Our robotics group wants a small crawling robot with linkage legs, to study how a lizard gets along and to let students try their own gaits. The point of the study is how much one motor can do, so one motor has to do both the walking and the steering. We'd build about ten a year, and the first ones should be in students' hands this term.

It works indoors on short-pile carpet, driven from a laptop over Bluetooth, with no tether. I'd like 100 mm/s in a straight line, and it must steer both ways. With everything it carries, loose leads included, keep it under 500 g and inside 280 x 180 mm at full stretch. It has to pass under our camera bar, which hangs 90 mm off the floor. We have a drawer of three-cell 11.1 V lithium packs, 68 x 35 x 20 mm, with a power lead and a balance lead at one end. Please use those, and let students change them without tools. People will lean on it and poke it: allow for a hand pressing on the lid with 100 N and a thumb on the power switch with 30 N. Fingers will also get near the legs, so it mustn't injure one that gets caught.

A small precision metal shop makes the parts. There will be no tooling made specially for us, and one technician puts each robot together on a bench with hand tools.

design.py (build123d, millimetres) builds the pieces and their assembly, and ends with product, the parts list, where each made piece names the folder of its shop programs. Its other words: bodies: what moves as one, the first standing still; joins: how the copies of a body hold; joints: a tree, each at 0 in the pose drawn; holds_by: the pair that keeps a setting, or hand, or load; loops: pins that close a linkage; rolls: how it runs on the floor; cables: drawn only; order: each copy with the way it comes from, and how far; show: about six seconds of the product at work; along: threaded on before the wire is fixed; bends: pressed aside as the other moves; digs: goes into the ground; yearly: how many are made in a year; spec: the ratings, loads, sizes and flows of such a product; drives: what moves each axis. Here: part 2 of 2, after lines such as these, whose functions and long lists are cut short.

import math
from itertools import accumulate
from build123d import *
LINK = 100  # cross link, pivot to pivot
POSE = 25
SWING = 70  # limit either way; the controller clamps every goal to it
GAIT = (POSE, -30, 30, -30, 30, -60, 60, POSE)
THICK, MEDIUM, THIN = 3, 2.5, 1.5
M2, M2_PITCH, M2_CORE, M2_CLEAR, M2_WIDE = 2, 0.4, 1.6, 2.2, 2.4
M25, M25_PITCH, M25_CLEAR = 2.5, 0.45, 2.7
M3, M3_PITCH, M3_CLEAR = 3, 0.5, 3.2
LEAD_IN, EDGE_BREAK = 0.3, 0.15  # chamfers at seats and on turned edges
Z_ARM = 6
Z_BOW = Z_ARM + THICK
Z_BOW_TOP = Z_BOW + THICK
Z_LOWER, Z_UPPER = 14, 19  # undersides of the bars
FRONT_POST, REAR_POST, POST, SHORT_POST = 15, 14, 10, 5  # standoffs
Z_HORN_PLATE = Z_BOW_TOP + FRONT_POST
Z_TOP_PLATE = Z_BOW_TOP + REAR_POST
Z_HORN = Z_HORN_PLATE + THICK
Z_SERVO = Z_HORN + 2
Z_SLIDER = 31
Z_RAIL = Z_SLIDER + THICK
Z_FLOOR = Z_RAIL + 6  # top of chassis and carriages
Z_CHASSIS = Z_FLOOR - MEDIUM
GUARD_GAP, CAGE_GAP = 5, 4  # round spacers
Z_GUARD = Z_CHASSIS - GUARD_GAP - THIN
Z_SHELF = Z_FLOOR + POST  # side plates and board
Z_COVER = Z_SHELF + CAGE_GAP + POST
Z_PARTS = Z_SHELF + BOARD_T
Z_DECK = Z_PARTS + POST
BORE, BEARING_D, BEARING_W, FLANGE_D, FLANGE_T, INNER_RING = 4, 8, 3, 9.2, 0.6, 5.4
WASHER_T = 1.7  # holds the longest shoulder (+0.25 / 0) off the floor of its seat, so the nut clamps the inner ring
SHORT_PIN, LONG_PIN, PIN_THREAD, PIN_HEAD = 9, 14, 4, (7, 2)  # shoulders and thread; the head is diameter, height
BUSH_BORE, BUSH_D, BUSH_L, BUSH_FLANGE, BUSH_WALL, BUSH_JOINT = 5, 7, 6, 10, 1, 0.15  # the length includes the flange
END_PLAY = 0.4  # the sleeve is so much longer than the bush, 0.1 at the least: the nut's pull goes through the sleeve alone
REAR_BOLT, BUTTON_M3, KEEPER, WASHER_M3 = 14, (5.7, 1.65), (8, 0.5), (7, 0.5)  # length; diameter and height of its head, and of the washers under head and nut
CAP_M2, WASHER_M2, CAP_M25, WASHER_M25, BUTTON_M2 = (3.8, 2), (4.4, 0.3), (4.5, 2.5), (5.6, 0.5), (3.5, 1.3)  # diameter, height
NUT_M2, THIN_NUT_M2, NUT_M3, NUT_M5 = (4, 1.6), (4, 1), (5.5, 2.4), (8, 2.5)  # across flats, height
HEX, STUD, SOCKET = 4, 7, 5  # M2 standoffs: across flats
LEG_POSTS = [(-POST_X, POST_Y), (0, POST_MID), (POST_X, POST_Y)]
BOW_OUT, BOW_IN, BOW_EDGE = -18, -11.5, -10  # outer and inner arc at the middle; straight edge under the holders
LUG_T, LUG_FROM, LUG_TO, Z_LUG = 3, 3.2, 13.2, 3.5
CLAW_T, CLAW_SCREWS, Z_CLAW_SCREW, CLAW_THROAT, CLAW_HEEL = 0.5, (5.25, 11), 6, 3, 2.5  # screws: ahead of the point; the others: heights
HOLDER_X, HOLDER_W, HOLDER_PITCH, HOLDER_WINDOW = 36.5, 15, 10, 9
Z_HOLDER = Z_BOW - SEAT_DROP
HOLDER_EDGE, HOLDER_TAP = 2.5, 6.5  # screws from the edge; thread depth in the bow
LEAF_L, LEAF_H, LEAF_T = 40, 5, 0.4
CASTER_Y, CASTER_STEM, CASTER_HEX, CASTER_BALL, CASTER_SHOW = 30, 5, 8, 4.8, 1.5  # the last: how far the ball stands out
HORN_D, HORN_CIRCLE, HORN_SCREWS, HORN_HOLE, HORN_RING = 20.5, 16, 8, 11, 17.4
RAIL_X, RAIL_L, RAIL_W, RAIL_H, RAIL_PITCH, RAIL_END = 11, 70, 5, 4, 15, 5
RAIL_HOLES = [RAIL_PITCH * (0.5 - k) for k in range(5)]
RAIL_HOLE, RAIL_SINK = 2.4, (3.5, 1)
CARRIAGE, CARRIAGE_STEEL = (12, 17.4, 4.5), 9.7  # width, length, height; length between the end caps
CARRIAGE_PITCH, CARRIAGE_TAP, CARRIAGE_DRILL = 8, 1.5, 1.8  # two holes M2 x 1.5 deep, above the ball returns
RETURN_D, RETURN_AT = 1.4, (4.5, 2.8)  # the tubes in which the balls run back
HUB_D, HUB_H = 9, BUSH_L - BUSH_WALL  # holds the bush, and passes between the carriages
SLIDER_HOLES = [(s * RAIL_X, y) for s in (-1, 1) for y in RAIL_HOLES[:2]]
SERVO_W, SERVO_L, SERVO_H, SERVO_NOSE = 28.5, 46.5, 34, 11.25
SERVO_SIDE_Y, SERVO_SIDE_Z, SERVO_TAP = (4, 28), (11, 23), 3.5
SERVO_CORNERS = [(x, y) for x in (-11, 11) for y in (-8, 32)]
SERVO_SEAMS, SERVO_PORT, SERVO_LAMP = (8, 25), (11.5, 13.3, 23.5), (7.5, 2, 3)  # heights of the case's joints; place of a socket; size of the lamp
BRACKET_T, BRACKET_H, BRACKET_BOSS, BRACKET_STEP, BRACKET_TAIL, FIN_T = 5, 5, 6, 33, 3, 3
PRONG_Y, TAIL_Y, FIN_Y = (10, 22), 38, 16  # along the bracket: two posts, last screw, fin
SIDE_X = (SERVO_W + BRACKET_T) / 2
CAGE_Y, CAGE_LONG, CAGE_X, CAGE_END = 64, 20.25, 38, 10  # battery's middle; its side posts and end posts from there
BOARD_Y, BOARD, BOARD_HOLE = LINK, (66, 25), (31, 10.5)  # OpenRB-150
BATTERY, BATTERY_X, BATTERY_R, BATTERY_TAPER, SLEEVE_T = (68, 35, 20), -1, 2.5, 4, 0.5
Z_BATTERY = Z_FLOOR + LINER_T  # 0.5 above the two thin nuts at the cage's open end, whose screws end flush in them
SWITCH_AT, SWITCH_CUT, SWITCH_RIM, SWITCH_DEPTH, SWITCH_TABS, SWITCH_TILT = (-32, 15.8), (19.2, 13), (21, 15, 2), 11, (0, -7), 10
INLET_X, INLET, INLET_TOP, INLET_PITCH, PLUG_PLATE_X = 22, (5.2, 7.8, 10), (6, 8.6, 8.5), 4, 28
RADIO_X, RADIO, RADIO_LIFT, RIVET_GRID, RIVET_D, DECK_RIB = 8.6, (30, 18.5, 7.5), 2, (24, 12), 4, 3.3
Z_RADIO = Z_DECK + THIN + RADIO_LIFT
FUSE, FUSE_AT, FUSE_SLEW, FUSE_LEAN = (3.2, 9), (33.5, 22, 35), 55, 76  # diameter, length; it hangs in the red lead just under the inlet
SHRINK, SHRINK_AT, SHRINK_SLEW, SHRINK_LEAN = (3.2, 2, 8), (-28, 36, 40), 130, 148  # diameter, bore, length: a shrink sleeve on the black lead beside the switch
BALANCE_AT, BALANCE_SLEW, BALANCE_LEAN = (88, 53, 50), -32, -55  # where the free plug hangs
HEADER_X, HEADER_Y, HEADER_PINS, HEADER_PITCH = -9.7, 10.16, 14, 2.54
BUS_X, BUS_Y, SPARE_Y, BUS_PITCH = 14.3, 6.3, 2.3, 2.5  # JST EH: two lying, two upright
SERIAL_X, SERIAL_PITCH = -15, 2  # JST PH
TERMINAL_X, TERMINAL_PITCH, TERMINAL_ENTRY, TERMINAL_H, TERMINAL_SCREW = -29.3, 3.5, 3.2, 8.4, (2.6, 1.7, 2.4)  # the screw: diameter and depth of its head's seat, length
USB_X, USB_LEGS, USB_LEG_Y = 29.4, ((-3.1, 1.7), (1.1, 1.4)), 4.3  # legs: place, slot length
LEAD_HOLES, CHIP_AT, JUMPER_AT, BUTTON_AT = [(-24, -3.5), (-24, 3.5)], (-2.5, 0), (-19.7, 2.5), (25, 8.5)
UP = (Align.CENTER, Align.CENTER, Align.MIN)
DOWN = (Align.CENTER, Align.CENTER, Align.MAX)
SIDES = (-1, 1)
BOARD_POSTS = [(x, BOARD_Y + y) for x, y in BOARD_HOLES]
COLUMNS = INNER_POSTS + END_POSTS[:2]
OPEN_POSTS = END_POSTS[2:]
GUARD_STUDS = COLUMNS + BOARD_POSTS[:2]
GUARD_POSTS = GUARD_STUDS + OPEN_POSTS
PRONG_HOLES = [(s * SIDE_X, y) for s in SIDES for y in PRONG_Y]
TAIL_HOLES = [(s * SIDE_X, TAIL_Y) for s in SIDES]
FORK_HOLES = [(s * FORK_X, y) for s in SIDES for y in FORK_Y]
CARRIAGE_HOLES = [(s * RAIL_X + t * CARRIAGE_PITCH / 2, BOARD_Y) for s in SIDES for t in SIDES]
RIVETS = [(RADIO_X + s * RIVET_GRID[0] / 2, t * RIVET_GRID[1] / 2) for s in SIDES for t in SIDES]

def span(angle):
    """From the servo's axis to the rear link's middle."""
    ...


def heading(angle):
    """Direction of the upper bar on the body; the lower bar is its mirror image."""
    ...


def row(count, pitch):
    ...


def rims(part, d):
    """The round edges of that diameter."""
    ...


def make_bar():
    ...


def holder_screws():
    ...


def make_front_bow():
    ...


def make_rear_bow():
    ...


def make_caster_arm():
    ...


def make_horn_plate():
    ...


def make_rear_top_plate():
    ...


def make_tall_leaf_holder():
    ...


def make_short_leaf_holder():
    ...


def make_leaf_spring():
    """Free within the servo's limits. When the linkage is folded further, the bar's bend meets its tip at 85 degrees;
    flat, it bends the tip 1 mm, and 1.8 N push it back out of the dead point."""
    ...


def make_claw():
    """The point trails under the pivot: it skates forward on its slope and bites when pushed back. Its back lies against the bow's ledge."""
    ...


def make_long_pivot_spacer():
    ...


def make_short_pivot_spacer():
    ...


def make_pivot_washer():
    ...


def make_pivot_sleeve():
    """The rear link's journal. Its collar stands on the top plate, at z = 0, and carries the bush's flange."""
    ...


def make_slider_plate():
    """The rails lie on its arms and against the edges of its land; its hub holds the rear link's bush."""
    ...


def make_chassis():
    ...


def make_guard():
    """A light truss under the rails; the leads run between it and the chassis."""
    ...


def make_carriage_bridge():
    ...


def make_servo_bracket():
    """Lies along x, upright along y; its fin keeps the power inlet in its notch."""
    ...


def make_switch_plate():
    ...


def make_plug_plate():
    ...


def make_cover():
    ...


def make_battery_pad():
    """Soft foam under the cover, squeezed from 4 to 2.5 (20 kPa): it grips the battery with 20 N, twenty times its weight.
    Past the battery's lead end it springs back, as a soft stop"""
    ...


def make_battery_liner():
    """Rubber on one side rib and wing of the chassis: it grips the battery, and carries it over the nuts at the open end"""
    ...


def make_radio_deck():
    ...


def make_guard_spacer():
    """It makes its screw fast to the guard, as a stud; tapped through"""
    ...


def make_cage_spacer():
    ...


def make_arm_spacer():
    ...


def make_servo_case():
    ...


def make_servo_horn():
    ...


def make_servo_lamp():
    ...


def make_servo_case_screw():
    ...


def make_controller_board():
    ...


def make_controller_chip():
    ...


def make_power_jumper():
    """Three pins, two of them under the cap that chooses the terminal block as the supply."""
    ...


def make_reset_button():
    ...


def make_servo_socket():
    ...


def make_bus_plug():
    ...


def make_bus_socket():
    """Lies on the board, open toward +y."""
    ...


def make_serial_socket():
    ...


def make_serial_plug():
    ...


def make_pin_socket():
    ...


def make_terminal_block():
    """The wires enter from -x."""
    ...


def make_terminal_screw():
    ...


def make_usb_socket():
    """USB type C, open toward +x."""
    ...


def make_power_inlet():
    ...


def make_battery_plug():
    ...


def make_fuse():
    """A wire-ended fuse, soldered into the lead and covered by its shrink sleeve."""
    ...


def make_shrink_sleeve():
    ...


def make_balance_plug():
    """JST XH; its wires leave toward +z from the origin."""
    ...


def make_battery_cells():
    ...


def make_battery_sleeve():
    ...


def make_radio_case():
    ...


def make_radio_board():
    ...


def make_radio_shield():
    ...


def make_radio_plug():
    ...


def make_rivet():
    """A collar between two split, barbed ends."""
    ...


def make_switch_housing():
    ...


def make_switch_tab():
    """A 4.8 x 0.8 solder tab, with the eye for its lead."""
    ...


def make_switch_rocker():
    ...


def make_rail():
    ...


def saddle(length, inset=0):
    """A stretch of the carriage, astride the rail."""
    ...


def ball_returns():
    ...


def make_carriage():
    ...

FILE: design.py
def make_carriage_caps():
    """The two mouldings in which the balls turn, and the return tubes between them."""
    with BuildPart() as caps:
        with Locations(*[(0, s * (CARRIAGE[1] + CARRIAGE_STEEL) / 4) for s in SIDES]):
            add(saddle((CARRIAGE[1] - CARRIAGE_STEEL) / 2, 0.2))
        with Locations(*ball_returns()):
            Cylinder(RETURN_D / 2, CARRIAGE_STEEL)
    return caps.part


def make_rail_stop():
    """A plug in the rail's last hole keeps the carriage on while the linkage is off"""
    with BuildPart() as stop:
        Cylinder(RAIL_SINK[0] / 2 - 0.05, RAIL_SINK[1] + 1, align=UP)
        Cylinder(RAIL_HOLE / 2 + 0.02, 2.8, align=DOWN)
    return stop.part


def make_caster_housing():
    with BuildPart() as housing:
        with Locations((0, 0, CASTER_SHOW)):
            add(nut_blank(CASTER_HEX, Z_ARM - CASTER_SHOW))
        with Locations((0, 0, Z_ARM)):
            Cylinder(CASTER_STEM / 2, 6, align=UP)
        chamfer(housing.edges().sort_by(Axis.Z)[-1], 0.4)
        with Locations((0, 0, CASTER_BALL / 2)):
            Sphere(CASTER_BALL / 2 + 0.04, mode=Mode.SUBTRACT)
    return housing.part


def make_caster_ball():
    with BuildPart() as ball:
        with Locations((0, 0, CASTER_BALL / 2)):
            Sphere(CASTER_BALL / 2)
    return ball.part


def make_bearing_outer():
    """The flange's face lies on z = 0, the ring below it."""
    with BuildPart() as ring:
        Cylinder(BEARING_D / 2, BEARING_W, align=DOWN)
        chamfer(ring.edges().sort_by(Axis.Z)[0], 0.15)
        Cylinder(FLANGE_D / 2, FLANGE_T, align=DOWN)
        Cylinder(INNER_RING / 2 + 0.04, BEARING_W, align=DOWN, mode=Mode.SUBTRACT)
        with Locations((0, 0, 0), (0, 0, -BEARING_W)):  # shields
            Cylinder(3.5, 0.3, mode=Mode.SUBTRACT)
    return ring.part


def make_bearing_inner():
    with BuildPart() as ring:
        Cylinder(INNER_RING / 2, BEARING_W, align=DOWN)
        Cylinder(BORE / 2, BEARING_W, align=DOWN, mode=Mode.SUBTRACT)
    return ring.part


def make_pivot_bush():
    """Rolled from lined strip. The flange seats at z = 0 and lies below it; the joint looks along the slide, where no load acts."""
    with BuildPart() as bush:
        Cylinder(BUSH_D / 2, BUSH_L - BUSH_WALL, align=UP)
        chamfer(bush.edges().sort_by(Axis.Z)[-1], LEAD_IN)
        Cylinder(BUSH_FLANGE / 2, BUSH_WALL, align=DOWN)
        Hole(BUSH_BORE / 2)
        fillet(rims(bush, BUSH_BORE).sort_by(Axis.Z)[0], 0.9 * BUSH_WALL)
        with Locations((0, -BUSH_FLANGE / 2)):
            Box(BUSH_JOINT, BUSH_FLANGE, 2 * BUSH_L, mode=Mode.SUBTRACT)
    return bush.part


# ======== Fasteners


def nut_blank(flats, height):
    with BuildPart() as blank:
        Cylinder(0.585 * flats, height, align=UP)
        chamfer(blank.edges().filter_by(GeomType.CIRCLE), 0.07 * flats)
        with BuildSketch():
            RegularPolygon(flats / 2, 6, major_radius=False)
        extrude(amount=height, mode=Mode.INTERSECT)
    return blank.part


def make_nut(d, flats, height):
    with BuildPart() as nut:
        add(nut_blank(flats, height))
        Cylinder(d / 2, height, align=UP, mode=Mode.SUBTRACT)
    return nut.part


def make_washer_nut():
    with BuildPart() as nut:
        Cylinder(WASHER_M3[0] / 2, WASHER_M3[1], align=UP)
        Cylinder(M3_CLEAR / 2, WASHER_M3[1], align=UP, mode=Mode.SUBTRACT)
        with Locations((0, 0, WASHER_M3[1])):
            add(make_nut(M3, *NUT_M3))
    return nut.part


def make_standoff(length, stud=0):
    with BuildPart() as standoff:
        add(nut_blank(HEX, length))
        with Locations((0, 0, length)):
            Cylinder(M2 / 2, SOCKET, align=DOWN, mode=Mode.SUBTRACT)
        if stud:
            Cylinder(M2 / 2, stud, align=DOWN)
        else:
            Cylinder(M2 / 2, max(SOCKET, length - SOCKET) if length <= POST else SOCKET, align=UP, mode=Mode.SUBTRACT)
    return standoff.part


def make_screw(d, length, head, key, washer=(0, 0), dome=0.2, shoulder=0):
    """head, washer: diameter and height. The face that bears on the work lies on z = 0."""
    top = washer[1] + head[1]
    with BuildPart() as screw:
        Cylinder(head[0] / 2, top, align=UP)
        fillet(screw.edges().sort_by(Axis.Z)[-1], dome)
        if washer[1]:
            Cylinder(washer[0] / 2, washer[1], align=UP)
        if shoulder:
            Cylinder(BORE / 2 - 0.01, shoulder, align=DOWN)
        Cylinder(d / 2, shoulder + length - washer[1], align=DOWN)
        chamfer(screw.edges().sort_by(Axis.Z)[0], 0.12 * d)
        with BuildSketch(Plane.XY.offset(top)):
            RegularPolygon(key / 2, 6, major_radius=False)
        extrude(amount=-0.55 * head[1], mode=Mode.SUBTRACT)
    return screw.part


# ======== Places
FRONT = Rot(0, 0, POSE)
SLIDE = Pos(0, span(POSE))
REAR = SLIDE * Rot(0, 0, 180 - POSE)
LEGS = (FRONT, REAR)
P1, P2, P3, P4 = FRONT * Pos(LINK / 2, 0), FRONT * Pos(-LINK / 2, 0), REAR * Pos(-LINK / 2, 0), REAR * Pos(LINK / 2, 0)
CORNERS = [(P1, Z_LOWER), (P2, Z_UPPER), (P3, Z_UPPER), (P4, Z_LOWER)]
FLIP, TO_FRONT = Rot(180, 0, 0), Rot(90, 0, 0)
ON_SIDE = Location(Plane.YZ)  # a flat piece stands along y
BEARINGS = [p * Pos(0, 0, z + THICK + FLANGE_T) for p, z in CORNERS]
CLAWS = [leg * Rot(0, 0, turn) * Pos(s * LINK / 2, 0) for leg, turn in ((FRONT, 0), (REAR, 180)) for s in SIDES]
CLAW_BOLTS = [claw * Pos(0, -y, Z_CLAW_SCREW) * Rot(0, s * 90, 0) for claw, s in zip(CLAWS, SIDES * 2) for y in CLAW_SCREWS]
HOLDERS = [(leg * Pos(s * HOLDER_X, BOW_EDGE), s, z) for leg in LEGS for s, z in zip(SIDES, (Z_UPPER, Z_LOWER))]
LEAF_BOLTS = [at * Pos(t * HOLDER_PITCH / 2, 0, z + LEAF_H / 2) * TO_FRONT for at, s, z in HOLDERS for t in SIDES]
CASTERS = [leg * Pos(0, s * CASTER_Y) for leg in LEGS for s in SIDES]
BOARD_TOP = Pos(0, BOARD_Y, Z_PARTS)
SWITCH = Pos(*SWITCH_AT, Z_SHELF + MEDIUM) * Rot(0, 0, -90)
POWER = Pos(INLET_X, FIN_Y, Z_SHELF + MEDIUM)
SERVO_PORTS = [Pos(s * SERVO_PORT[0], SERVO_PORT[1], Z_SERVO + SERVO_PORT[2]) * Rot(0, 0, 90) for s in SIDES]
BUS_PORTS = [BOARD_TOP * Pos(BUS_X, s * BUS_Y) * Rot(0, 0, 90 - s * 90) for s in SIDES]
SERIAL = BOARD_TOP * Pos(SERIAL_X, 0) * Rot(0, 0, 90)
FUSE_PLACE = Pos(*FUSE_AT) * Rot(0, 0, FUSE_SLEW) * Rot(0, FUSE_LEAN, 0)
SHRINK_PLACE = Pos(*SHRINK_AT) * Rot(0, 0, SHRINK_SLEW) * Rot(0, SHRINK_LEAN, 0)
LEAD_X = BATTERY_X + BATTERY[0] / 2 - SLEEVE_T  # where the leads leave the cells
MODULE = Pos(RADIO_X, BOARD_Y, Z_RADIO)
BALANCE = Pos(*BALANCE_AT) * Rot(0, 0, BALANCE_SLEW) * Rot(0, BALANCE_LEAN, 0) * Rot(0, 0, 90)


def at(places, z):
    return [Pos(x, y, z) for x, y in places]


if __name__ == "__main__":
    sems = {n: make_screw(M2, n, CAP_M2, 1.5, WASHER_M2) for n in (4, 5, 6, 8, 10)}
    button = {n: make_screw(M2, n, BUTTON_M2, 1.3, dome=0.9) for n in (5, 6, 10, 12)}
    pin = {n: make_screw(M3, PIN_THREAD, PIN_HEAD, 2, shoulder=n) for n in (SHORT_PIN, LONG_PIN)}
    rear_bolt = make_screw(M3, REAR_BOLT, BUTTON_M3, 2, KEEPER, dome=1.3)
    cap, servo_screw = make_screw(M2, 5, CAP_M2, 1.5), make_screw(M25, 8, CAP_M25, 2, WASHER_M25)
    rail_screw = make_screw(M2, 6, (3.2, 0.7), 1.3)
    nut, thin_nut, pivot_nut, caster_nut = make_nut(M2, *NUT_M2), make_nut(M2, *THIN_NUT_M2), make_nut(M3, *NUT_M3), make_nut(CASTER_STEM, *NUT_M5)
    standoff = {n: make_standoff(n) for n in (SHORT_POST, POST, REAR_POST, FRONT_POST)}
    column = make_standoff(POST, STUD)
    bar, arm, claw, leaf, bracket = make_bar(), make_caster_arm(), make_claw(), make_leaf_spring(), make_servo_bracket()
    tall, short, washer, liner = make_tall_leaf_holder(), make_short_leaf_holder(), make_pivot_washer(), make_battery_liner()
    long_spacer, short_spacer = make_long_pivot_spacer(), make_short_pivot_spacer()
    guard_spacer, cage_spacer, arm_spacer = make_guard_spacer(), make_cage_spacer(), make_arm_spacer()
    outer, inner, caster, ball = make_bearing_outer(), make_bearing_inner(), make_caster_housing(), make_caster_ball()
    rail, carriage, rail_stop, rivet, tab = make_rail(), make_carriage(), make_rail_stop(), make_rivet(), make_switch_tab()
    carriage_caps, terminal_screw = make_carriage_caps(), make_terminal_screw()
    case_screw, servo_socket, bus_socket, bus_plug, header = make_servo_case_screw(), make_servo_socket(), make_bus_socket(), make_bus_plug(), make_pin_socket()
    assembly = Compound(children=[
        Pos(0, 0, Z_CHASSIS) * make_chassis(),  # Chassis-1
        Pos(0, 0, Z_GUARD) * make_guard(),  # Guard-1
        Pos(0, 0, Z_FLOOR) * make_carriage_bridge(),  # Carriage bridge-1
        *[Pos(s * SIDE_X - BRACKET_T / 2, 0, Z_FLOOR) * ON_SIDE * bracket for s in SIDES],  # Servo bracket
        Pos(0, 0, Z_SHELF) * make_switch_plate(),  # Switch plate-1
        Pos(0, 0, Z_SHELF) * make_plug_plate(),  # Plug plate-1
        Pos(0, CAGE_Y, Z_COVER) * make_cover(),  # Cover-1
        Pos(0, CAGE_Y, Z_COVER) * FLIP * make_battery_pad(),  # Battery pad-1
        *[Pos(s * SIDE_X, CAGE_Y, Z_FLOOR) * Rot(0, 0, 90 - s * 90) * liner for s in SIDES],  # Battery liner
        Pos(0, BOARD_Y, Z_DECK) * make_radio_deck(),  # Radio deck-1
        Pos(0, BOARD_Y, Z_SHELF) * make_controller_board(),  # Controller board-1
        *[p * guard_spacer for p in at(GUARD_POSTS, Z_GUARD + THIN)],  # Guard spacer
        *[p * cage_spacer for p in at(COLUMNS[2:], Z_SHELF)],  # Cage spacer
        *[p * arm_spacer for p in at(COLUMNS[:2], Z_SHELF + MEDIUM)],  # Arm spacer
        FRONT * make_front_bow(),  # Front bow-1
        REAR * make_rear_bow(),  # Rear bow-1
        FRONT * Pos(0, 0, Z_HORN_PLATE) * make_horn_plate(),  # Horn plate-1
        REAR * Pos(0, 0, Z_TOP_PLATE) * make_rear_top_plate(),  # Rear top plate-1
        *[leg * Pos(0, 0, Z_ARM) * arm for leg in LEGS],  # Caster arm
        *[p * Pos(0, 0, Z_HOLDER) * TO_FRONT * tall for p, s, z in HOLDERS[::2]],  # Tall leaf holder
        *[p * Pos(0, 0, Z_HOLDER) * TO_FRONT * short for p, s, z in HOLDERS[1::2]],  # Short leaf holder
        *[p * Pos(0, LEAF_T, z + LEAF_H / 2) * TO_FRONT * Rot(0, 0, 90 - s * 90) * leaf for p, s, z in HOLDERS],  # Leaf spring
        *[p * Pos((s - 1) * CLAW_T / 2, 0) * ON_SIDE * claw for p, s in zip(CLAWS, SIDES * 2)],  # Claw
        P2 * Pos(0, 0, Z_UPPER) * Rot(0, 0, heading(POSE) - POSE) * bar,  # Bar-1
        P1 * Pos(0, 0, Z_LOWER + THICK) * Rot(0, 0, 180 - heading(POSE) - POSE) * FLIP * bar,  # Bar-2
        *[p * Pos(0, 0, Z_BOW_TOP) * long_spacer for p in (P2, P3)],  # Long pivot spacer
        *[p * Pos(0, 0, Z_BOW_TOP) * short_spacer for p in (P1, P4)],  # Short pivot spacer
        *[p * Pos(0, 0, WASHER_T) * FLIP * washer for p in BEARINGS],  # Pivot washer
        REAR * Pos(0, 0, Z_TOP_PLATE + THICK) * make_pivot_sleeve(),  # Pivot sleeve-1
        SLIDE * Pos(0, 0, Z_SLIDER) * make_slider_plate(),  # Slider plate-1
        SLIDE * Pos(0, 0, Z_SLIDER) * make_pivot_bush(),  # Pivot bush-1
        *[p * outer for p in BEARINGS],  # Bearing outer ring
        *[p * inner for p in BEARINGS],  # Bearing inner ring
        *[p * Pos(0, 0, WASHER_T) * pin[LONG_PIN] for p in BEARINGS[1:3]],  # Long pivot screw
        *[p * Pos(0, 0, WASHER_T) * pin[SHORT_PIN] for p in (BEARINGS[0], BEARINGS[3])],  # Short pivot screw
        REAR * Pos(0, 0, Z_SLIDER + HUB_H + END_PLAY) * rear_bolt,  # Rear pivot screw-1
        *[p * Pos(0, 0, Z_BOW) * FLIP * pivot_nut for p, z in CORNERS],  # Pivot nut
        REAR * Pos(0, 0, Z_TOP_PLATE) * FLIP * make_washer_nut(),  # Rear pivot nut-1
        *[p * caster for p in CASTERS],  # Caster housing
        *[p * ball for p in CASTERS],  # Caster ball
        *[p * Pos(0, 0, Z_BOW) * caster_nut for p in CASTERS],  # Caster nut
        *[p * Pos(0, 0, CLAW_T) * sems[4] for p in CLAW_BOLTS[::2]],  # Short claw screw
        *[p * Pos(0, 0, CLAW_T) * sems[6] for p in CLAW_BOLTS[1::2]],  # Claw screw
        *[p * Pos(0, 0, -LUG_T) * FLIP * nut for p in CLAW_BOLTS[1::2]],  # Claw nut
        *[p * Pos(0, 0, MEDIUM) * sems[6] for p in LEAF_BOLTS],  # Leaf screw
        *[p * Pos(0, 0, -LEAF_T) * FLIP * nut for p in LEAF_BOLTS],  # Leaf nut
        *[leg * Pos(x, BOW_EDGE - MEDIUM, Z_HOLDER + HOLDER_EDGE) * TO_FRONT * sems[8] for leg in LEGS for x in holder_screws()],  # Holder screw
        *[FRONT * p * standoff[FRONT_POST] for p in at(LEG_POSTS, Z_BOW_TOP)],  # Front standoff
        *[REAR * p * standoff[REAR_POST] for p in at(LEG_POSTS, Z_BOW_TOP)],  # Rear standoff
        *[leg * p * FLIP * button[10] for leg in LEGS for p in at(LEG_POSTS, Z_ARM)],  # Arm screw
        *[leg * p * button[6] for leg, z in zip(LEGS, (Z_HORN_PLATE, Z_TOP_PLATE)) for p in at(LEG_POSTS, z + THICK)],  # Top plate screw
        *[FRONT * Pos(0, 0, Z_HORN_PLATE) * p * FLIP * button[5] for p in PolarLocations(HORN_CIRCLE / 2, HORN_SCREWS)],  # Horn screw
        *[SLIDE * Pos(s * RAIL_X, 0, Z_RAIL) * rail for s in SIDES],  # Rail
        *[Pos(s * RAIL_X, BOARD_Y, Z_RAIL) * carriage for s in SIDES],  # Carriage
        *[Pos(s * RAIL_X, BOARD_Y, Z_RAIL) * carriage_caps for s in SIDES],  # Carriage caps
        *[SLIDE * p * rail_screw for p in at(SLIDER_HOLES, Z_RAIL + RAIL_H - RAIL_SINK[1])],  # Rail screw
        *[SLIDE * Pos(s * RAIL_X, RAIL_HOLES[-1], Z_RAIL + RAIL_H - RAIL_SINK[1]) * rail_stop for s in SIDES],  # Rail stop
        *[p * sems[4] for p in at(CARRIAGE_HOLES, Z_FLOOR + MEDIUM)],  # Carriage screw
        *[p * sems[8] for p in at(FORK_HOLES, Z_FLOOR + MEDIUM) + at(TAIL_HOLES, Z_FLOOR + BRACKET_TAIL)],  # Chassis screw
        *[p * FLIP * Rot(0, 0, 90) * nut for p in at(FORK_HOLES + TAIL_HOLES, Z_CHASSIS)],  # Chassis nut
        Pos(0, 0, Z_SERVO) * make_servo_case(),  # Servo case-1
        FRONT * Pos(0, 0, Z_HORN) * make_servo_horn(),  # Servo horn-1
        Pos(0, SERVO_LAMP[1] / 2 - SERVO_NOSE, Z_SERVO + SERVO_H) * make_servo_lamp(),  # Servo lamp-1
        *[p * case_screw for p in at(SERVO_CORNERS, Z_SERVO + SERVO_H - 1.6)],  # Servo case screw
        *[p * servo_socket for p in SERVO_PORTS],  # Servo socket
        *[Pos(s * (SERVO_W / 2 + BRACKET_T), y, Z_SERVO + SERVO_SIDE_Z[0]) * Rot(0, s * 90, 0) * servo_screw for s in SIDES for y in SERVO_SIDE_Y],  # Servo screw
        *[p * FLIP * sems[10] for p in at(PRONG_HOLES, Z_CHASSIS)],  # Prong screw
        *[p * Rot(0, 0, 90) * standoff[SHORT_POST] for p in at(PRONG_HOLES, Z_FLOOR + BRACKET_H)],  # Short standoff
        *[p * sems[5] for p in at(PRONG_HOLES, Z_SHELF + MEDIUM)],  # Side plate screw
        *[p * FLIP * button[12] for p in at(GUARD_STUDS, Z_GUARD)],  # Guard screw
        *[p * FLIP * button[10] for p in at(OPEN_POSTS, Z_GUARD)],  # Short guard screw
        *[p * Rot(0, 0, 90) * thin_nut for p in at(OPEN_POSTS, Z_FLOOR)],  # Guard nut
        *[p * FLIP * sems[6] for p in at(BOARD_POSTS[2:], Z_CHASSIS)],  # Tail screw
        *[p * standoff[POST] for p in at(COLUMNS + BOARD_POSTS, Z_FLOOR)],  # Lower standoff
        *[p * column for p in at(COLUMNS, Z_SHELF + CAGE_GAP) + at(BOARD_POSTS, Z_PARTS)],  # Upper standoff
        *[p * cap for p in at(COLUMNS, Z_COVER + THIN) + at(BOARD_POSTS, Z_DECK + THIN)],  # Cover screw
        Pos(BATTERY_X, CAGE_Y, Z_BATTERY) * make_battery_sleeve(),  # Battery sleeve-1
        Pos(BATTERY_X, CAGE_Y, Z_BATTERY) * make_battery_cells(),  # Battery cells-1
        BALANCE * make_balance_plug(),  # Balance plug-1
        POWER * make_power_inlet(),  # Power inlet-1
        POWER * Pos(0, 0, 2.5) * Rot(0, 0, 90) * make_battery_plug(),  # Battery plug-1
        FUSE_PLACE * make_fuse(),  # Fuse-1
        SHRINK_PLACE * make_shrink_sleeve(),  # Shrink sleeve-1
        SWITCH * make_switch_housing(),  # Switch housing-1
        SWITCH * Pos(0, 0, 1) * Rot(0, -SWITCH_TILT, 0) * make_switch_rocker(),  # Switch rocker-1
        *[SWITCH * Pos(x, 0, -SWITCH_DEPTH) * tab for x in SWITCH_TABS],  # Switch tab
        BOARD_TOP * Pos(TERMINAL_X, 0) * make_terminal_block(),  # Terminal block-1
        *[BOARD_TOP * Pos(TERMINAL_X, y, TERMINAL_H - TERMINAL_SCREW[1]) * terminal_screw for y in row(2, TERMINAL_PITCH)],  # Terminal screw
        BOARD_TOP * Pos(*CHIP_AT) * make_controller_chip(),  # Controller chip-1
        BOARD_TOP * Pos(*JUMPER_AT) * make_power_jumper(),  # Power jumper-1
        BOARD_TOP * Pos(*BUTTON_AT) * make_reset_button(),  # Reset button-1
        *[BOARD_TOP * Pos(BUS_X, s * SPARE_Y) * servo_socket for s in SIDES],  # Spare bus socket
        *[BOARD_TOP * Pos(HEADER_X, s * HEADER_Y) * header for s in SIDES],  # Pin socket
        *[p * bus_socket for p in BUS_PORTS],  # Bus socket
        *[p * Pos(0, 0, 1.5) * bus_plug for p in (SERVO_PORTS[1], BUS_PORTS[1] * Location((0, 1.2, 1.9), (-90, 0, 0)))],  # Bus plug
        SERIAL * make_serial_socket(),  # Serial socket-1
        SERIAL * Pos(0, 0, 1.5) * make_serial_plug(),  # Serial plug-1
        BOARD_TOP * Pos(USB_X, 0) * make_usb_socket(),  # USB socket-1
        *[Pos(x, BOARD_Y + y, Z_DECK + THIN) * rivet for x, y in RIVETS],  # Radio rivet
        MODULE * make_radio_case(),  # Radio case-1
        MODULE * Pos(0, 0, 2.5) * make_radio_board(),  # Radio board-1
        MODULE * Pos(0.5, 0, 3.3) * make_radio_shield(),  # Radio shield-1
        MODULE * Pos(RADIO[0] / 2 - 2.5, 0, 3.3) * make_radio_plug(),  # Radio plug-1
    ])


# ======== Product


def copies(name, *numbers):
    return [f"{name}-{k}" for k in numbers]


def first(name, count):
    return copies(name, *range(1, count + 1))


def point(place, x=0, y=0, z=0):
    return [round(v, 4) for v in (place * Pos(x, y, z)).position]


def way(place, x=0, y=0, z=0):
    return [round(a - b, 4) for a, b in zip(point(place, x, y, z), point(place))]


def thread(male, d, pitch, a, b):
    return {"male": male, "d": d, "pitch": pitch, "from": list(a), "to": list(b)}


def made(folder, material="aluminium 6061-T6", finish="#106b32 anodised aluminium", **more):
    return {"folder": folder, "material": material, "finish": finish, **more}


def unit(name, material, finish, grams, *threads):
    return {"bought": name, "material": material, "finish": finish, "grams": grams, **({"threads": list(threads)} if threads else {})}


def screw(name, length, d=M2, pitch=M2_PITCH, start=0):
    grams = round(0.1 + (length + start) * d * d * 0.006 + (d - M2) * 0.5, 2)
    return unit(name, "stainless steel", "stainless steel", grams, thread(True, d, pitch, (0, 0, -start), (0, 0, -start - length)))


def washer_screw(length):
    return screw(f"socket cap screw M2x{length} with captive washer", length - WASHER_M2[1])


def button_screw(length):
    return screw(f"button head socket screw M2x{length}", length)


def hexagon(length, stud=0):
    if stud:
        ends = [thread(True, M2, M2_PITCH, (0, 0, 0), (0, 0, -stud)), thread(False, M2, M2_PITCH, (0, 0, length), (0, 0, length - SOCKET))]
    elif length <= POST:
        ends = [thread(False, M2, M2_PITCH, (0, 0, 0), (0, 0, length))]
    else:
        ends = [thread(False, M2, M2_PITCH, (0, 0, z), (0, 0, z + s * SOCKET)) for z, s in ((0, 1), (length, -1))]
    name = f"male-female hexagon standoff M2 x {length} + {stud}" if stud else f"hexagon standoff M2 x {length}, female-female"
    return unit(name + ", 4 across flats, nickel-plated brass", "brass", "nickel", round(0.098 * length + 0.025 * stud, 2), *ends)


def wire(d, colour, *points):
    """A lead on the body through (x, y, z), or (x, y, z, dx, dy, dz) where its direction is set."""
    through = []
    for k, p in enumerate(points):
        before, here, after = (Vector(q[:3]) for q in (points[max(k - 1, 0)], p, points[min(k + 1, len(points) - 1)]))
        ahead = Vector(p[3:]) if len(p) > 3 else (here - before).normalized() + (after - here).normalized()
        through.append(["body", [round(v, 2) for v in here], [round(v, 3) for v in ahead.normalized()]])
    return {"d": d, "finish": INSULATION[colour], "through": through}


def put(names, direction, travel=30, **more):
    return {"put": [names] if isinstance(names, str) else names, "from": direction, "travel": travel, **more}


ABOVE, BELOW, AHEAD = [0, 0, 1], [0, 0, -1], [0, -1, 0]
SERVO = "smart servo Dynamixel XM430-W350, 12 V, 2.3 A stall, 4.1 N m, 353.5:1 gears, absolute encoder"
GUIDE = "profile rail and carriage miniature 6, 70 long, 0.3 kN"
BEARING = "flanged ball bearing MF84ZZ 4 x 8 x 3"
CASTER = "ball castor with stem 4.8, M5 x 6, steel ball, 1 kg"
PACK = "lithium polymer battery pack 3S 11.1 V 1100 mAh, hobby type with balance lead"
CONTROLLER = "controller board ROBOTIS OpenRB-150, 3.7 to 12.6 V, 3 A, with terminal block, sockets and USB-C"
BLUETOOTH = "Bluetooth serial module BT-210, 3.3 V 0.15 W"
ROCKER = "snap-in rocker switch KCD1, 21 x 15, 1-pole, 6 A, solder tabs"
INSULATION = {"red": "#c8322d plastic", "black": "black plastic"}
STAINLESS = dict(material="stainless steel 303", finish="stainless steel")


def leg_unit(k):
    """The copies of the front (0) or rear (1) cross link."""
    two, three, four = (range(n * k + 1, n * k + n + 1) for n in (2, 3, 4))
    return [
        ("Front bow-1", "Rear bow-1")[k], ("Horn plate-1", "Rear top plate-1")[k], *first(("Front standoff", "Rear standoff")[k], 3),
        *[f"{name}-{k + 1}" for name in ("Caster arm", "Tall leaf holder", "Short leaf holder", "Long pivot spacer", "Short pivot spacer", "Long pivot screw", "Short pivot screw")],
        *[c for name in ("Claw", "Short claw screw", "Claw screw", "Claw nut", "Leaf spring", "Caster housing", "Caster nut", "Pivot washer", "Pivot nut", "Bearing inner ring") for c in copies(name, *two)],
        *[c for name in ("Arm screw", "Top plate screw") for c in copies(name, *three)],
        *[c for name in ("Leaf screw", "Leaf nut", "Holder screw") for c in copies(name, *four)],
    ]

def claw_steps(k):
    """The claws of one bow, each held up against its ledge. The lug's threads clamp them; the nut only locks the outer screw: pliers offer it up and nip it tight."""
    steps = []
    for n, s in zip((2 * k + 1, 2 * k + 2), SIDES):
        out = way(CLAWS[n - 1], s)
        steps += [put(f"Claw-{n}", out, 10), put(f"Short claw screw-{n}", out, 10), put(f"Claw nut-{n}", BELOW, 10), put(f"Claw screw-{n}", out, 10)]
    return steps


def leaf_steps(k):
    """The leaf springs of one bow, each bolted to its holder first."""
    out, back, steps = way(LEGS[k], 0, -1), way(LEGS[k], 0, 1), []
    for n, size in zip((2 * k + 1, 2 * k + 2), ("Tall", "Short")):
        pair = (2 * n - 1, 2 * n)
        steps += [
            {"group": f"leaf {n}", "steps": [{"put": [f"{size} leaf holder-{k + 1}"]}, put(f"Leaf spring-{n}", back, 10), put(copies("Leaf screw", *pair), out, 10), put(copies("Leaf nut", *pair), back, 10)]},
            put(f"@leaf {n}", out, 20), put(copies("Holder screw", *pair), out, 12),
        ]
    return steps


def pairs(held, held_from, turned, turned_from, travel=20):
    return [step for a, b in zip(held, turned, strict=True) for step in (put(a, held_from, travel), put(b, turned_from, travel))]


def top_steps(k):
    three = range(3 * k + 1, 3 * k + 4)
    return [{"put": [("Horn plate-1", "Rear top plate-1")[k]]}, *pairs(copies("Top plate screw", *three), ABOVE, first(("Front standoff", "Rear standoff")[k], 3), BELOW, 10)]


def arm_steps(k):
    two = (2 * k + 1, 2 * k + 2)
    return [{"put": [f"Caster arm-{k + 1}"]}, *[put([f"Caster housing-{n}", f"Caster ball-{n}"], BELOW, 12) for n in two], put(copies("Caster nut", *two), ABOVE, 10)]


def bearing_step(n):
    return put([f"Bearing outer ring-{n}", f"Bearing inner ring-{n}"], ABOVE, 10)


def rail_steps(n):
    """One guide; its rail is pressed sideways against the slider plate's land while its screws are tightened."""
    carriage = [f"Carriage-{n}", f"Carriage caps-{n}"]
    return [put([f"Rail-{n}", *carriage], ABOVE, 10), put(f"Rail stop-{n}", ABOVE, 10), put(copies("Rail screw", 2 * n - 1, 2 * n), ABOVE, 10, aside={c: [0, -25, 0] for c in carriage})]


def hinge(name, on, moves, place, z, **more):
    return {"name": name, "type": "hinge", "on": on, "moves": moves, "at": point(place, 0, 0, z), "axis": ABOVE, **more}


def reach(value):
    values = [value(angle) - value(POSE) for angle in range(-SWING, SWING + 1)]
    return [round(min(values), 2), round(max(values), 2)]


def crawled(angles):
    """The way made after each swing: the front claw that is pushed back stands still, without slip"""
    return accumulate(LINK / 2 * abs(math.sin(math.radians(a)) - math.sin(math.radians(b))) for a, b in zip(angles, angles[1:]))


def lead_end(place, along):
    """Where a lead meets the fuse or the sleeve, and its direction there."""
    return (*point(place, 0, 0, along), *way(place, 0, 0, 1))


def balance_lead(k, colour):
    x = row(4, BUS_PITCH)[k]
    return wire(1.3, colour, (LEAD_X, 58 + 1.4 * k, 56, 1, 0, 0), (45, 57 + 1.6 * k, 54), (56, 59 + 2.2 * k, 55), (72, 56.5 + 2.6 * k, 55.5), (*point(BALANCE, x), *way(BALANCE, 0, 0, -1)))


def bus_lead(k):
    """One wire of the servo's lead. It ends in the same cavity of both keyed plugs: 1 ground, 2 supply, 3 data"""
    x, shift = row(3, BUS_PITCH)[k], 1.5 * k
    return wire(
        1.3, "black", (SERVO_PORT[0], SERVO_PORT[1] - x, Z_SERVO + SERVO_PORT[2] + 6.6, 0, 0, 1), (14.3, 17.3 - x, 68.4 + 0.8 * k), (19 + shift, 29, 66 + shift), (23.5 + shift, 40, 56), (24 + shift, 42.8, 44, 0, 0.1, -1),
        (24 + shift, 52, 35, 0, 1, 0), (24 + shift, 72, 35, 0, 1, 0), (24 + shift, 93, 35, 0, 1, 0), (24 + shift, 100, 39, 0, 1, 1.2), (24 + shift, 108, 43, 0, 1, 0.1), (26 + shift, 123.5, 45.5), (21.3, 129.5 + shift, 49.5),
        (BUS_X - x, 123, 53), (BUS_X - x, BOARD_Y + BUS_Y + 7.8, Z_PARTS + 1.9, 0, -1, 0))


def radio_lead(k):
    y, lift = row(4, 1.25)[k], row(4, 1.05)[k]
    return wire(
        1, "black", (RADIO_X + RADIO[0] / 2 + 0.5, BOARD_Y + y, Z_RADIO + 4.8, 1, 0, 0), (37, 100 + y / 2, 69 + lift / 2), (44, 107, 68.5 + lift), (39, 120, 69 + lift), (28, 124, 70 + lift), (11, 119, 72 + lift),
        (-5, 112, 72.5 + lift), (-13, 104 + y, 68.5 + lift / 2), (SERIAL_X, BOARD_Y + row(4, SERIAL_PITCH)[k], Z_PARTS + 7.1, 0, 0, -1))


Z_PLUG, Z_INLET, Z_TAB = Z_SHELF + MEDIUM + 11.1, Z_SHELF + MEDIUM - INLET[2], Z_SHELF + MEDIUM - SWITCH_DEPTH - 6.5
Z_TERMINAL = Z_PARTS + TERMINAL_ENTRY
ON_BOARD = ["Controller chip-1", "Terminal block-1", "Power jumper-1", "Reset button-1", "Serial socket-1", "USB socket-1",
            *first("Pin socket", 2), *first("Bus socket", 2), *first("Spare bus socket", 2)]

product = {
    "name": "Single-servo linkage crawler",
    "yearly": 10,
    "pieces": {
        "Chassis": made("chassis"), "Guard": made("guard"), "Carriage bridge": made("carriage_bridge"), "Servo bracket": made("servo_bracket"),
        "Switch plate": made("switch_plate"), "Plug plate": made("plug_plate"), "Cover": made("cover"), "Radio deck": made("radio_deck"),
        "Front bow": made("front_bow"), "Rear bow": made("rear_bow"), "Horn plate": made("horn_plate"), "Rear top plate": made("rear_top_plate"),
        "Caster arm": made("caster_arm"), "Tall leaf holder": made("tall_leaf_holder"), "Short leaf holder": made("short_leaf_holder"),
        "Bar": made("bar"), "Slider plate": made("slider_plate"),
        "Leaf spring": made("leaf_spring", "stainless spring steel 301", "stainless steel", flexible=True),
        "Claw": made("claw", "stainless spring steel 301", "stainless steel"),
        "Long pivot spacer": made("long_pivot_spacer", **STAINLESS), "Short pivot spacer": made("short_pivot_spacer", **STAINLESS), "Pivot washer": made("pivot_washer", **STAINLESS),
        "Pivot sleeve": made("pivot_sleeve", **STAINLESS), "Guard spacer": made("guard_spacer", **STAINLESS), "Cage spacer": made("cage_spacer", **STAINLESS), "Arm spacer": made("arm_spacer", **STAINLESS),
        "Battery pad": made("battery_pad", "foam", "black foam"), "Battery liner": made("battery_liner", "rubber EPDM", "black rubber"),
        "Servo case": unit(SERVO, "aluminium", "#26262a paint", 76,
                           *[thread(False, M25, M25_PITCH, (s * SERVO_W / 2, y, SERVO_SIDE_Z[0]), (s * (SERVO_W / 2 - SERVO_TAP), y, SERVO_SIDE_Z[0])) for s in SIDES for y in SERVO_SIDE_Y]),
        "Servo horn": unit(SERVO, "aluminium", "aluminium", 3.5, *[thread(False, M2, M2_PITCH, point(p), point(p, 0, 0, 2.4)) for p in PolarLocations(HORN_CIRCLE / 2, HORN_SCREWS)]),
        # lamp, case screws and sockets come with the servo: there is one motor, in the case
        "Servo lamp": unit(SERVO, "pc", "light grey plastic", 0.1), "Servo case screw": unit(SERVO, "steel", "nickel", 0.5), "Servo socket": unit(SERVO, "pa66", "white plastic", 0.2),
        "Rail": unit(GUIDE, "stainless steel", "ground steel", 9.5),
        "Carriage": unit(GUIDE, "stainless steel", "ground steel", 3.6,
                         *[thread(False, M2, M2_PITCH, (s * CARRIAGE_PITCH / 2, 0, Z_FLOOR - Z_RAIL), (s * CARRIAGE_PITCH / 2, 0, Z_FLOOR - Z_RAIL - CARRIAGE_TAP)) for s in SIDES]),
        "Carriage caps": unit(GUIDE, "pom", "black plastic", 0.4),
        "Rail stop": unit("stopper plug for miniature rail 6", "pa6", "grey plastic", 0.05),
        "Bearing outer ring": unit(BEARING, "bearing steel", "ground steel", 0.45), "Bearing inner ring": unit(BEARING, "bearing steel", "ground steel", 0.2),
        "Pivot bush": unit(f"flanged composite bush {BUSH_BORE} x {BUSH_D} x {BUSH_L}, flange {BUSH_FLANGE}", "mild steel strip with sintered bronze and PTFE lining", "tin-plated steel", 1.1),
        "Caster housing": unit(CASTER, "stainless steel", "stainless steel", 2.6, thread(True, CASTER_STEM, 0.8, (0, 0, Z_ARM), (0, 0, Z_ARM + 6))),
        "Caster ball": unit(CASTER, "stainless steel", "ground steel", 0.45),
        "Battery cells": unit(PACK, "aluminium foil", "dark grey plastic", 92), "Battery sleeve": unit(PACK, "pvc", "#1746c4 plastic", 4),
        "Balance plug": unit("balance plug JST XH 4-pole", "pa66", "white plastic", 0.4),
        "Battery plug": unit("battery plug 2-pole 4 mm pitch 10 A", "pa66", "white plastic", 0.5),
        "Power inlet": unit("panel socket 2-pole 4 mm pitch 10 A", "pa66", "white plastic", 0.9),
        "Fuse": unit("wire-ended fuse 4 A fast, 2.8 x 7.1, in shrink sleeve", "ceramic", INSULATION["red"], 0.3),
        "Shrink sleeve": unit("shrink sleeve 3.2 x 8, polyolefin", "polyolefin", INSULATION["black"], 0.05),
        "Switch housing": unit(ROCKER, "pa66", "black plastic", 2.8), "Switch rocker": unit(ROCKER, "pa66", "black plastic", 0.9), "Switch tab": unit(ROCKER, "brass", "nickel", 0.2),
        # the controller comes with all that is soldered to it
        "Controller board": unit(CONTROLLER, "FR4", "#14284b plastic", 5.5), "Controller chip": unit(CONTROLLER, "epoxy", "black plastic", 0.15),
        "Terminal block": unit(CONTROLLER, "pa66", "#58a860 plastic", 0.8,
                               *[thread(False, M2, M2_PITCH, (0, y, TERMINAL_H - TERMINAL_SCREW[1]), (0, y, TERMINAL_ENTRY)) for y in row(2, TERMINAL_PITCH)]),
        "Terminal screw": unit(CONTROLLER, "steel", "nickel", 0.1, thread(True, M2, M2_PITCH, (0, 0, 0), (0, 0, -TERMINAL_SCREW[2]))),
        "Pin socket": unit(CONTROLLER, "pbt", "black plastic", 0.9), "Power jumper": unit(CONTROLLER, "pbt", "black plastic", 0.2),
        **{name: unit(CONTROLLER, "pa66", "white plastic", 0.2) for name in ("Bus socket", "Spare bus socket", "Serial socket")},
        "USB socket": unit(CONTROLLER, "stainless steel", "nickel", 0.6), "Reset button": unit(CONTROLLER, "stainless steel", "nickel", 0.05),
        "Bus plug": unit("plug JST EHR-3 3-pole 3 A", "pa66", "white plastic", 0.2), "Serial plug": unit("plug JST PHR-4 4-pole", "pa66", "white plastic", 0.2),
        "Radio case": unit(BLUETOOTH, "pc", "clear", 2.4), "Radio board": unit(BLUETOOTH, "FR4", "#1d5c4d paint", 1),
        "Radio shield": unit(BLUETOOTH, "nickel silver", "nickel", 1.2), "Radio plug": unit(BLUETOOTH, "pa66", "white plastic", 0.2),
        "Radio rivet": unit("plastic snap rivet 4 mm, double-ended", "pa6", "#b5cf4a plastic", 0.1),
        "Long pivot screw": screw(f"low-head socket shoulder screw 4 x {LONG_PIN}, M3", PIN_THREAD, M3, M3_PITCH, LONG_PIN),
        "Short pivot screw": screw(f"low-head socket shoulder screw 4 x {SHORT_PIN}, M3", PIN_THREAD, M3, M3_PITCH, SHORT_PIN),
        "Rear pivot screw": screw(f"button head socket screw M3x{REAR_BOLT} with captive washer {KEEPER[0]} across", REAR_BOLT - KEEPER[1], M3, M3_PITCH),
        "Rear pivot nut": unit("hexagon nut M3 with captive washer", "stainless steel", "stainless steel", 0.5, thread(False, M3, M3_PITCH, (0, 0, WASHER_M3[1]), (0, 0, WASHER_M3[1] + NUT_M3[1]))),
        "Servo screw": screw("socket cap screw M2.5x8 with captive washer", 8 - WASHER_M25[1], M25, M25_PITCH),
        "Rail screw": screw("low-head socket screw M2x6 for miniature rails", 6),
        "Short claw screw": washer_screw(4), "Claw screw": washer_screw(6), "Leaf screw": washer_screw(6), "Tail screw": washer_screw(6), "Holder screw": washer_screw(8), "Chassis screw": washer_screw(8),
        "Carriage screw": washer_screw(4), "Side plate screw": washer_screw(5), "Prong screw": washer_screw(10),
        "Horn screw": button_screw(5), "Top plate screw": button_screw(6), "Arm screw": button_screw(10), "Guard screw": button_screw(12), "Short guard screw": button_screw(10),
        "Cover screw": {"bought": "ISO4762 M2x5", "finish": "stainless steel"},
        **{name: {"bought": "ISO4032 M2", "finish": "stainless steel"} for name in ("Claw nut", "Leaf nut", "Chassis nut")},
        "Guard nut": {"bought": "ISO4035 M2", "finish": "stainless steel"}, "Pivot nut": {"bought": "ISO4032 M3", "finish": "stainless steel"}, "Caster nut": {"bought": "ISO4035 M5", "finish": "stainless steel"},
        "Short standoff": hexagon(SHORT_POST), "Lower standoff": hexagon(POST), "Upper standoff": hexagon(POST, STUD),
        "Front standoff": hexagon(FRONT_POST), "Rear standoff": hexagon(REAR_POST),
    },
    "bodies": {
        "body": ["Chassis-1"],
        "front link": leg_unit(0) + ["Servo horn-1"] + first("Horn screw", HORN_SCREWS),
        "rear link": leg_unit(1) + ["Pivot sleeve-1", "Rear pivot screw-1", "Rear pivot nut-1"],
        "upper bar": ["Bar-1", *copies("Bearing outer ring", 2, 3)],
        "lower bar": ["Bar-2", *copies("Bearing outer ring", 1, 4)],
        "slider": ["Slider plate-1", "Pivot bush-1", *first("Rail", 2), *first("Rail screw", 4), *first("Rail stop", 2)],
        "rocker": ["Switch rocker-1"],
        **{f"ball {n}": [f"Caster ball-{n}"] for n in range(1, 5)},
    },
    "joins": [
        *[[f"Bearing outer ring-{n}", seat, "press"] for n, seat in enumerate(["Bar-2", "Bar-1", "Bar-1", "Bar-2"], 1)],  # a light press with retaining compound
        ["Pivot bush-1", "Slider plate-1", "press"],  # the bush is sold oversize, and takes its size from the seat
        *[[f"Rail stop-{n}", f"Rail-{n}", "press"] for n in (1, 2)],
        *[[part, "Controller board-1", "solder"] for part in ON_BOARD],  # by the board's own maker
        *[[rivet, host, "snap"] for rivet in first("Radio rivet", 4) for host in ("Radio deck-1", "Radio case-1")],
        ["Bus plug-1", "Servo socket-2", "press"], ["Bus plug-2", "Bus socket-2", "press"], ["Serial plug-1", "Serial socket-1", "press"], ["Battery plug-1", "Power inlet-1", "press"],  # keyed plugs that their ribs hold and a hand pulls
        ["Switch housing-1", "Switch plate-1", "snap"], ["Power inlet-1", "Plug plate-1", "snap"],
        ["Battery pad-1", "Cover-1", "glue"], *[[liner, "Chassis-1", "glue"] for liner in first("Battery liner", 2)],  # both are self-adhesive
    ],
    "joints": [
        hinge("servo", "body", "front link", FRONT, Z_HORN, range=reach(lambda a: a)),
        hinge("P1", "front link", "lower bar", P1, Z_LOWER + THICK / 2, range=reach(lambda a: -heading(a) - a)),
        hinge("P2", "front link", "upper bar", P2, Z_UPPER + THICK / 2, range=reach(lambda a: heading(a) - a)),
        {"name": "slide", "type": "slide", "on": "body", "moves": "slider", "at": point(SLIDE, 0, 0, Z_RAIL), "axis": [0, 1, 0], "range": reach(span)},
        hinge("rear pivot", "slider", "rear link", SLIDE, Z_SLIDER + HUB_H / 2, range=reach(lambda a: -a)),
        {"name": "switch", "type": "hinge", "on": "body", "moves": "rocker", "at": point(SWITCH, 0, 0, 1), "axis": way(SWITCH, 0, 1), "range": [0, 2 * SWITCH_TILT], "holds_by": ["Switch housing-1", "Switch rocker-1"]},
        *[{"name": f"caster {n}", "type": "hinge", "on": ("front link", "rear link")[n > 2], "moves": f"ball {n}", "at": point(p, 0, 0, CASTER_BALL / 2), "axis": [1, 0, 0]} for n, p in enumerate(CASTERS, 1)],
    ],
    "loops": [
        {"between": ["upper bar", "rear link"], "at": point(P3, 0, 0, Z_UPPER + THICK / 2), "axis": ABOVE},
        {"between": ["lower bar", "rear link"], "at": point(P4, 0, 0, Z_LOWER + THICK / 2), "axis": ABOVE},
    ],
    "bends": [[f"Leaf spring-{n}", f"Bar-{2 - n % 2}"] for n in range(1, 5)],
    "digs": first("Claw", 4),  # into the carpet; on a hard floor the robot stands on the four points, with its casters clear
    "rolls": {"along": AHEAD, "wheels": [[f"caster {n}", f"Caster ball-{n}"] for n in range(1, 5)]},
    # The servo runs in Operating Mode 5 (current-based position), the one position mode that obeys its Current Limit. That is stored as 82 (0.22 A, 0.4 N m), three times
    # what crawling asks: 8 N at a claw, and 53 N at most where a bar closes on an outer standoff. In mode 3, as delivered, the linkage would pinch there with 500 N.
    # Mode 5 ignores the servo's own position limits, so the controller keeps the travel: it clamps every goal to SWING (counts 1252 to 2844, square at 2048), reads the angle
    # every 10 ms, and cuts the servo rail 5 degrees past SWING or after 0.5 s at the current limit. It gives torque only once it has read back that mode and that limit,
    # and sets the servo's Bus Watchdog to 0.1 s. The fuse guards the leads against a short circuit, not the servo against a stall.
    "drives": [{"joint": "servo", "by": ["Servo case-1", "Servo horn-1"], "rated": 0.76, "peak": 3.8, "speed": 252}],  # at the pack's 11.1 V
    # Battery rail, 11.1 V (12.6 charged), 2.5 A at stall: pack, keyed plug and inlet, 4 A fuse and rocker switch (the stop) in the red lead, the controller's terminal block.
    # Servo rail, the same volts, 2.4 A at most: switched on the controller; three-wire bus lead (ground, supply, data) to the servo, whose driver and encoder are inside it.
    # Logic rail, 3.3 V, 60 mA, from the controller's regulator: processor, bus buffer, and the radio by its four-wire lead. No lead crosses a joint.
    # The pack has no protection of its own and is charged off the robot, through its balance lead. The controller reads its voltage from the servo; at 10.5 V it cuts
    # the servo rail and flashes its lamp. Only the rocker switch cuts the logic rail, so it is switched off and unplugged after each run.
    "cables": [
        wire(2.2, "red", (LEAD_X, 60, 53, 1, 0, 0), (50.5, 64.5, 50), (62.5, 59, 49), (62, 47.5, 55), (46.5, 34.5, 66), (26.5, 17, 71.5), (INLET_X, FIN_Y - INLET_PITCH / 2, Z_PLUG, 0, 0, -1)),
        wire(2.2, "black", (LEAD_X, 66, 53, 1, 0, 0), (52, 69, 52.5), (63, 62, 52.5), (60, 49.5, 57.5), (47, 39, 63.5), (26.5, 22, 71.5), (INLET_X, FIN_Y + INLET_PITCH / 2, Z_PLUG, 0, 0, -1)),
        *[balance_lead(k, colour) for k, colour in enumerate(("black", "black", "red", "black"))],
        wire(2, "red", (INLET_X, FIN_Y - INLET_PITCH / 2, Z_INLET, 0, 0, -1), lead_end(FUSE_PLACE, -FUSE[1] / 2)),
        wire(2, "red", lead_end(FUSE_PLACE, FUSE[1] / 2), (36.5, 33, 41), (30, 38.5, 46), (21, 40.3, 47.7, -1, 0, 0), (-21, 40.3, 47.7, -1, 0, 0), (-31, 36.5, 41.5), (-36.5, 25.5, 31.5),
             (SWITCH_AT[0] - 1.5, SWITCH_AT[1] + 0.4, Z_TAB, 0.4, -0.6, 0.7)),
        wire(2, "red", (SWITCH_AT[0], SWITCH_AT[1] - SWITCH_TABS[1] + 0.4, Z_TAB, 0, 1, 0), (-33.5, 40, 34.6), (-33.5, 54, 35, 0, 1, 0), (-32.5, 72, 35), (-27, 84.5, 35), (-28, 95.5, 34), (-38.5, 100, 36), (-43.5, 98.5, 46.5),
             (TERMINAL_X - 5, BOARD_Y - TERMINAL_PITCH / 2, Z_TERMINAL, 1, 0, 0), (TERMINAL_X - 1, BOARD_Y - TERMINAL_PITCH / 2, Z_TERMINAL, 1, 0, 0)),
        wire(2, "black", (INLET_X, FIN_Y + INLET_PITCH / 2, Z_INLET, 0, 0, -1), (26.5, 21, 35.5), (34.5, 27.5, 39.5), (32, 33, 47.5), (21, 38.1, 47.7, -1, 0, 0), (-3, 38.1, 47.7, -1, 0, 0), (-12, 37.6, 48.5), (-22.2, 33.3, 47.9),
             *[lead_end(SHRINK_PLACE, s * SHRINK[2] / 2) for s in SIDES], (-31, 41.4, 33.4), (-31.6, 49.6, 34), (-29.5, 56, 34.7),
             (-30.5, 72, 36), (-25.5, 82, 36), (-26, 97.5, 34.5), (-39, 102.5, 37.5), (-42.5, 102, 48.5),
             (TERMINAL_X - 5, BOARD_Y + TERMINAL_PITCH / 2, Z_TERMINAL, 1, 0, 0), (TERMINAL_X - 1, BOARD_Y + TERMINAL_PITCH / 2, Z_TERMINAL, 1, 0, 0)),
        *[bus_lead(k) for k in range(3)],
        *[radio_lead(k) for k in range(4)],
    ],
    # Every screw in metal goes in with medium thread-locker. The pivot nuts take 0.7 N m: 1.2 kN, and 160 MPa at most on the aluminium.
    "order": [
        {"put": ["Chassis-1"]},
        put("Carriage bridge-1", ABOVE), put(first("Chassis screw", 4), ABOVE, 12), put(first("Chassis nut", 4), BELOW, 10),
        {"group": "slide", "steps": [
            {"put": ["Slider plate-1"]}, put("Pivot bush-1", BELOW, 10), *rail_steps(1), *rail_steps(2),
            {"group": "rear top", "steps": [*top_steps(1), put("Pivot sleeve-1", ABOVE, 10)]}, put("@rear top", BELOW, 10),
            put("Rear pivot screw-1", ABOVE, 20), put("Rear pivot nut-1", BELOW, 20)]},
        put("@slide", BELOW), put(first("Carriage screw", 4), ABOVE, 10),  # the slide is run from end to end before these are tightened, so the carriages settle on the rails
        {"group": "drive", "steps": [
            {"put": ["Servo case-1", "Servo horn-1", "Servo lamp-1", *first("Servo case screw", 4), *first("Servo socket", 2)]},
            {"group": "horn top", "steps": top_steps(0)}, put("@horn top", BELOW, 10), put(first("Horn screw", HORN_SCREWS), BELOW, 20),
            *[step for n, s in zip((1, 2), SIDES) for step in (put(f"Servo bracket-{n}", [s, 0, 0], 10), put(copies("Servo screw", 2 * n - 1, 2 * n), [s, 0, 0], 12))]]},
        put("@drive", AHEAD, 60),
        put(copies("Chassis screw", 5, 6), ABOVE, 30), put(copies("Chassis nut", 5, 6), BELOW, 10),
        *pairs(first("Prong screw", 4), BELOW, first("Short standoff", 4), ABOVE, 30),
        {"group": "guard", "steps": [{"put": ["Guard-1"]}, *pairs(first("Guard screw", len(GUARD_STUDS)) + first("Short guard screw", 2), BELOW, first("Guard spacer", len(GUARD_POSTS)), ABOVE)]},
        put("@guard", BELOW), put(first("Guard nut", 2), ABOVE, 10), put(first("Lower standoff", 8), ABOVE),
        *pairs(first("Tail screw", 2), BELOW, copies("Lower standoff", 9, 10), ABOVE, 30),
        put(["Switch plate-1", "Plug plate-1"], ABOVE), put(first("Side plate screw", 4), ABOVE, 20),
        put(["Switch housing-1", "Switch rocker-1", *first("Switch tab", 2)], ABOVE), put("Power inlet-1", ABOVE), put("Fuse-1", [1, 0, 0], 20), put("Shrink sleeve-1", [-1, 0, 0], 20),
        put(["Controller board-1", *ON_BOARD, *first("Terminal screw", 2)], ABOVE),
        put(copies("Upper standoff", 7, 8, 9, 10), ABOVE), *pairs(first("Arm spacer", 2) + first("Cage spacer", 4), ABOVE, first("Upper standoff", 6), ABOVE, 30),
        put(["Bus plug-1", "Serial plug-1"], ABOVE, 15), put("Bus plug-2", [0, 1, 0], 15),
        put("Radio deck-1", ABOVE, 10), put(copies("Cover screw", 7, 8, 9, 10), ABOVE, 10), put(first("Radio rivet", 4), ABOVE, 10),
        put(["Radio case-1", "Radio board-1", "Radio shield-1", "Radio plug-1"], ABOVE, 10),
        {"group": "linkage", "steps": [
            {"put": ["Front bow-1"]}, put(["Short pivot spacer-1", "Long pivot spacer-1"], ABOVE, 10),
            {"group": "lower bar", "steps": [{"put": ["Bar-2"]}, bearing_step(1), bearing_step(4)]}, put("@lower bar", ABOVE, 15),
            {"group": "upper bar", "steps": [{"put": ["Bar-1"]}, bearing_step(2), bearing_step(3)]}, put("@upper bar", ABOVE, 15),
            put(first("Pivot washer", 4), ABOVE, 10), put(first("Long pivot screw", 2) + first("Short pivot screw", 2), ABOVE, 25),
            put(["Short pivot spacer-2", "Long pivot spacer-2"], BELOW, 20),
            put("Rear bow-1", BELOW), put(first("Pivot nut", 4), BELOW, 10),  # before claws and holders take the spanner's room
            *claw_steps(0), *claw_steps(1), *leaf_steps(0), *leaf_steps(1)]},
        put("@linkage", BELOW, 40),
        *[step for k in (0, 1) for step in ({"group": f"casters {k + 1}", "steps": arm_steps(k)}, put(f"@casters {k + 1}", BELOW, 15))],
        put(first("Arm screw", 6), BELOW, 15),
        put(first("Battery liner", 2), ABOVE, 30),
        {"group": "lid", "steps": [{"put": ["Cover-1"]}, put("Battery pad-1", BELOW, 10)]}, put("@lid", ABOVE, 15), put(first("Cover screw", 6), ABOVE, 10),
        put(["Battery sleeve-1", "Battery cells-1"], [1, 0, 0], 80),  # through the open end, with the cover on; for charging, a finger pushes it out from between the two end columns
        put(["Battery plug-1", "Balance plug-1"], ABOVE, 15),
    ],
    "show": [
        {"move": {"switch": 2 * SWITCH_TILT}, "seconds": 0.4},
        *[{"move": {"servo": angle - POSE, "roll": round(gone)}, "seconds": 0.8} for angle, gone in zip(GAIT[1:], crawled(GAIT))],
    ],
    "spec": {
        "grams": 390,
        "volts": 11.1,
        # the hand is a proof load of cover and frame; the servo's bearing (20 N along its axis) and the casters are not to be leant on
        "loads": [{"joint": "servo", "newton_metres": 3.8}, {"on": "Cover-1", "newtons": 100, "way": BELOW}, {"on": "Switch housing-1", "newtons": 30, "way": BELOW}],  # stall, a hand, a thumb
    },
}
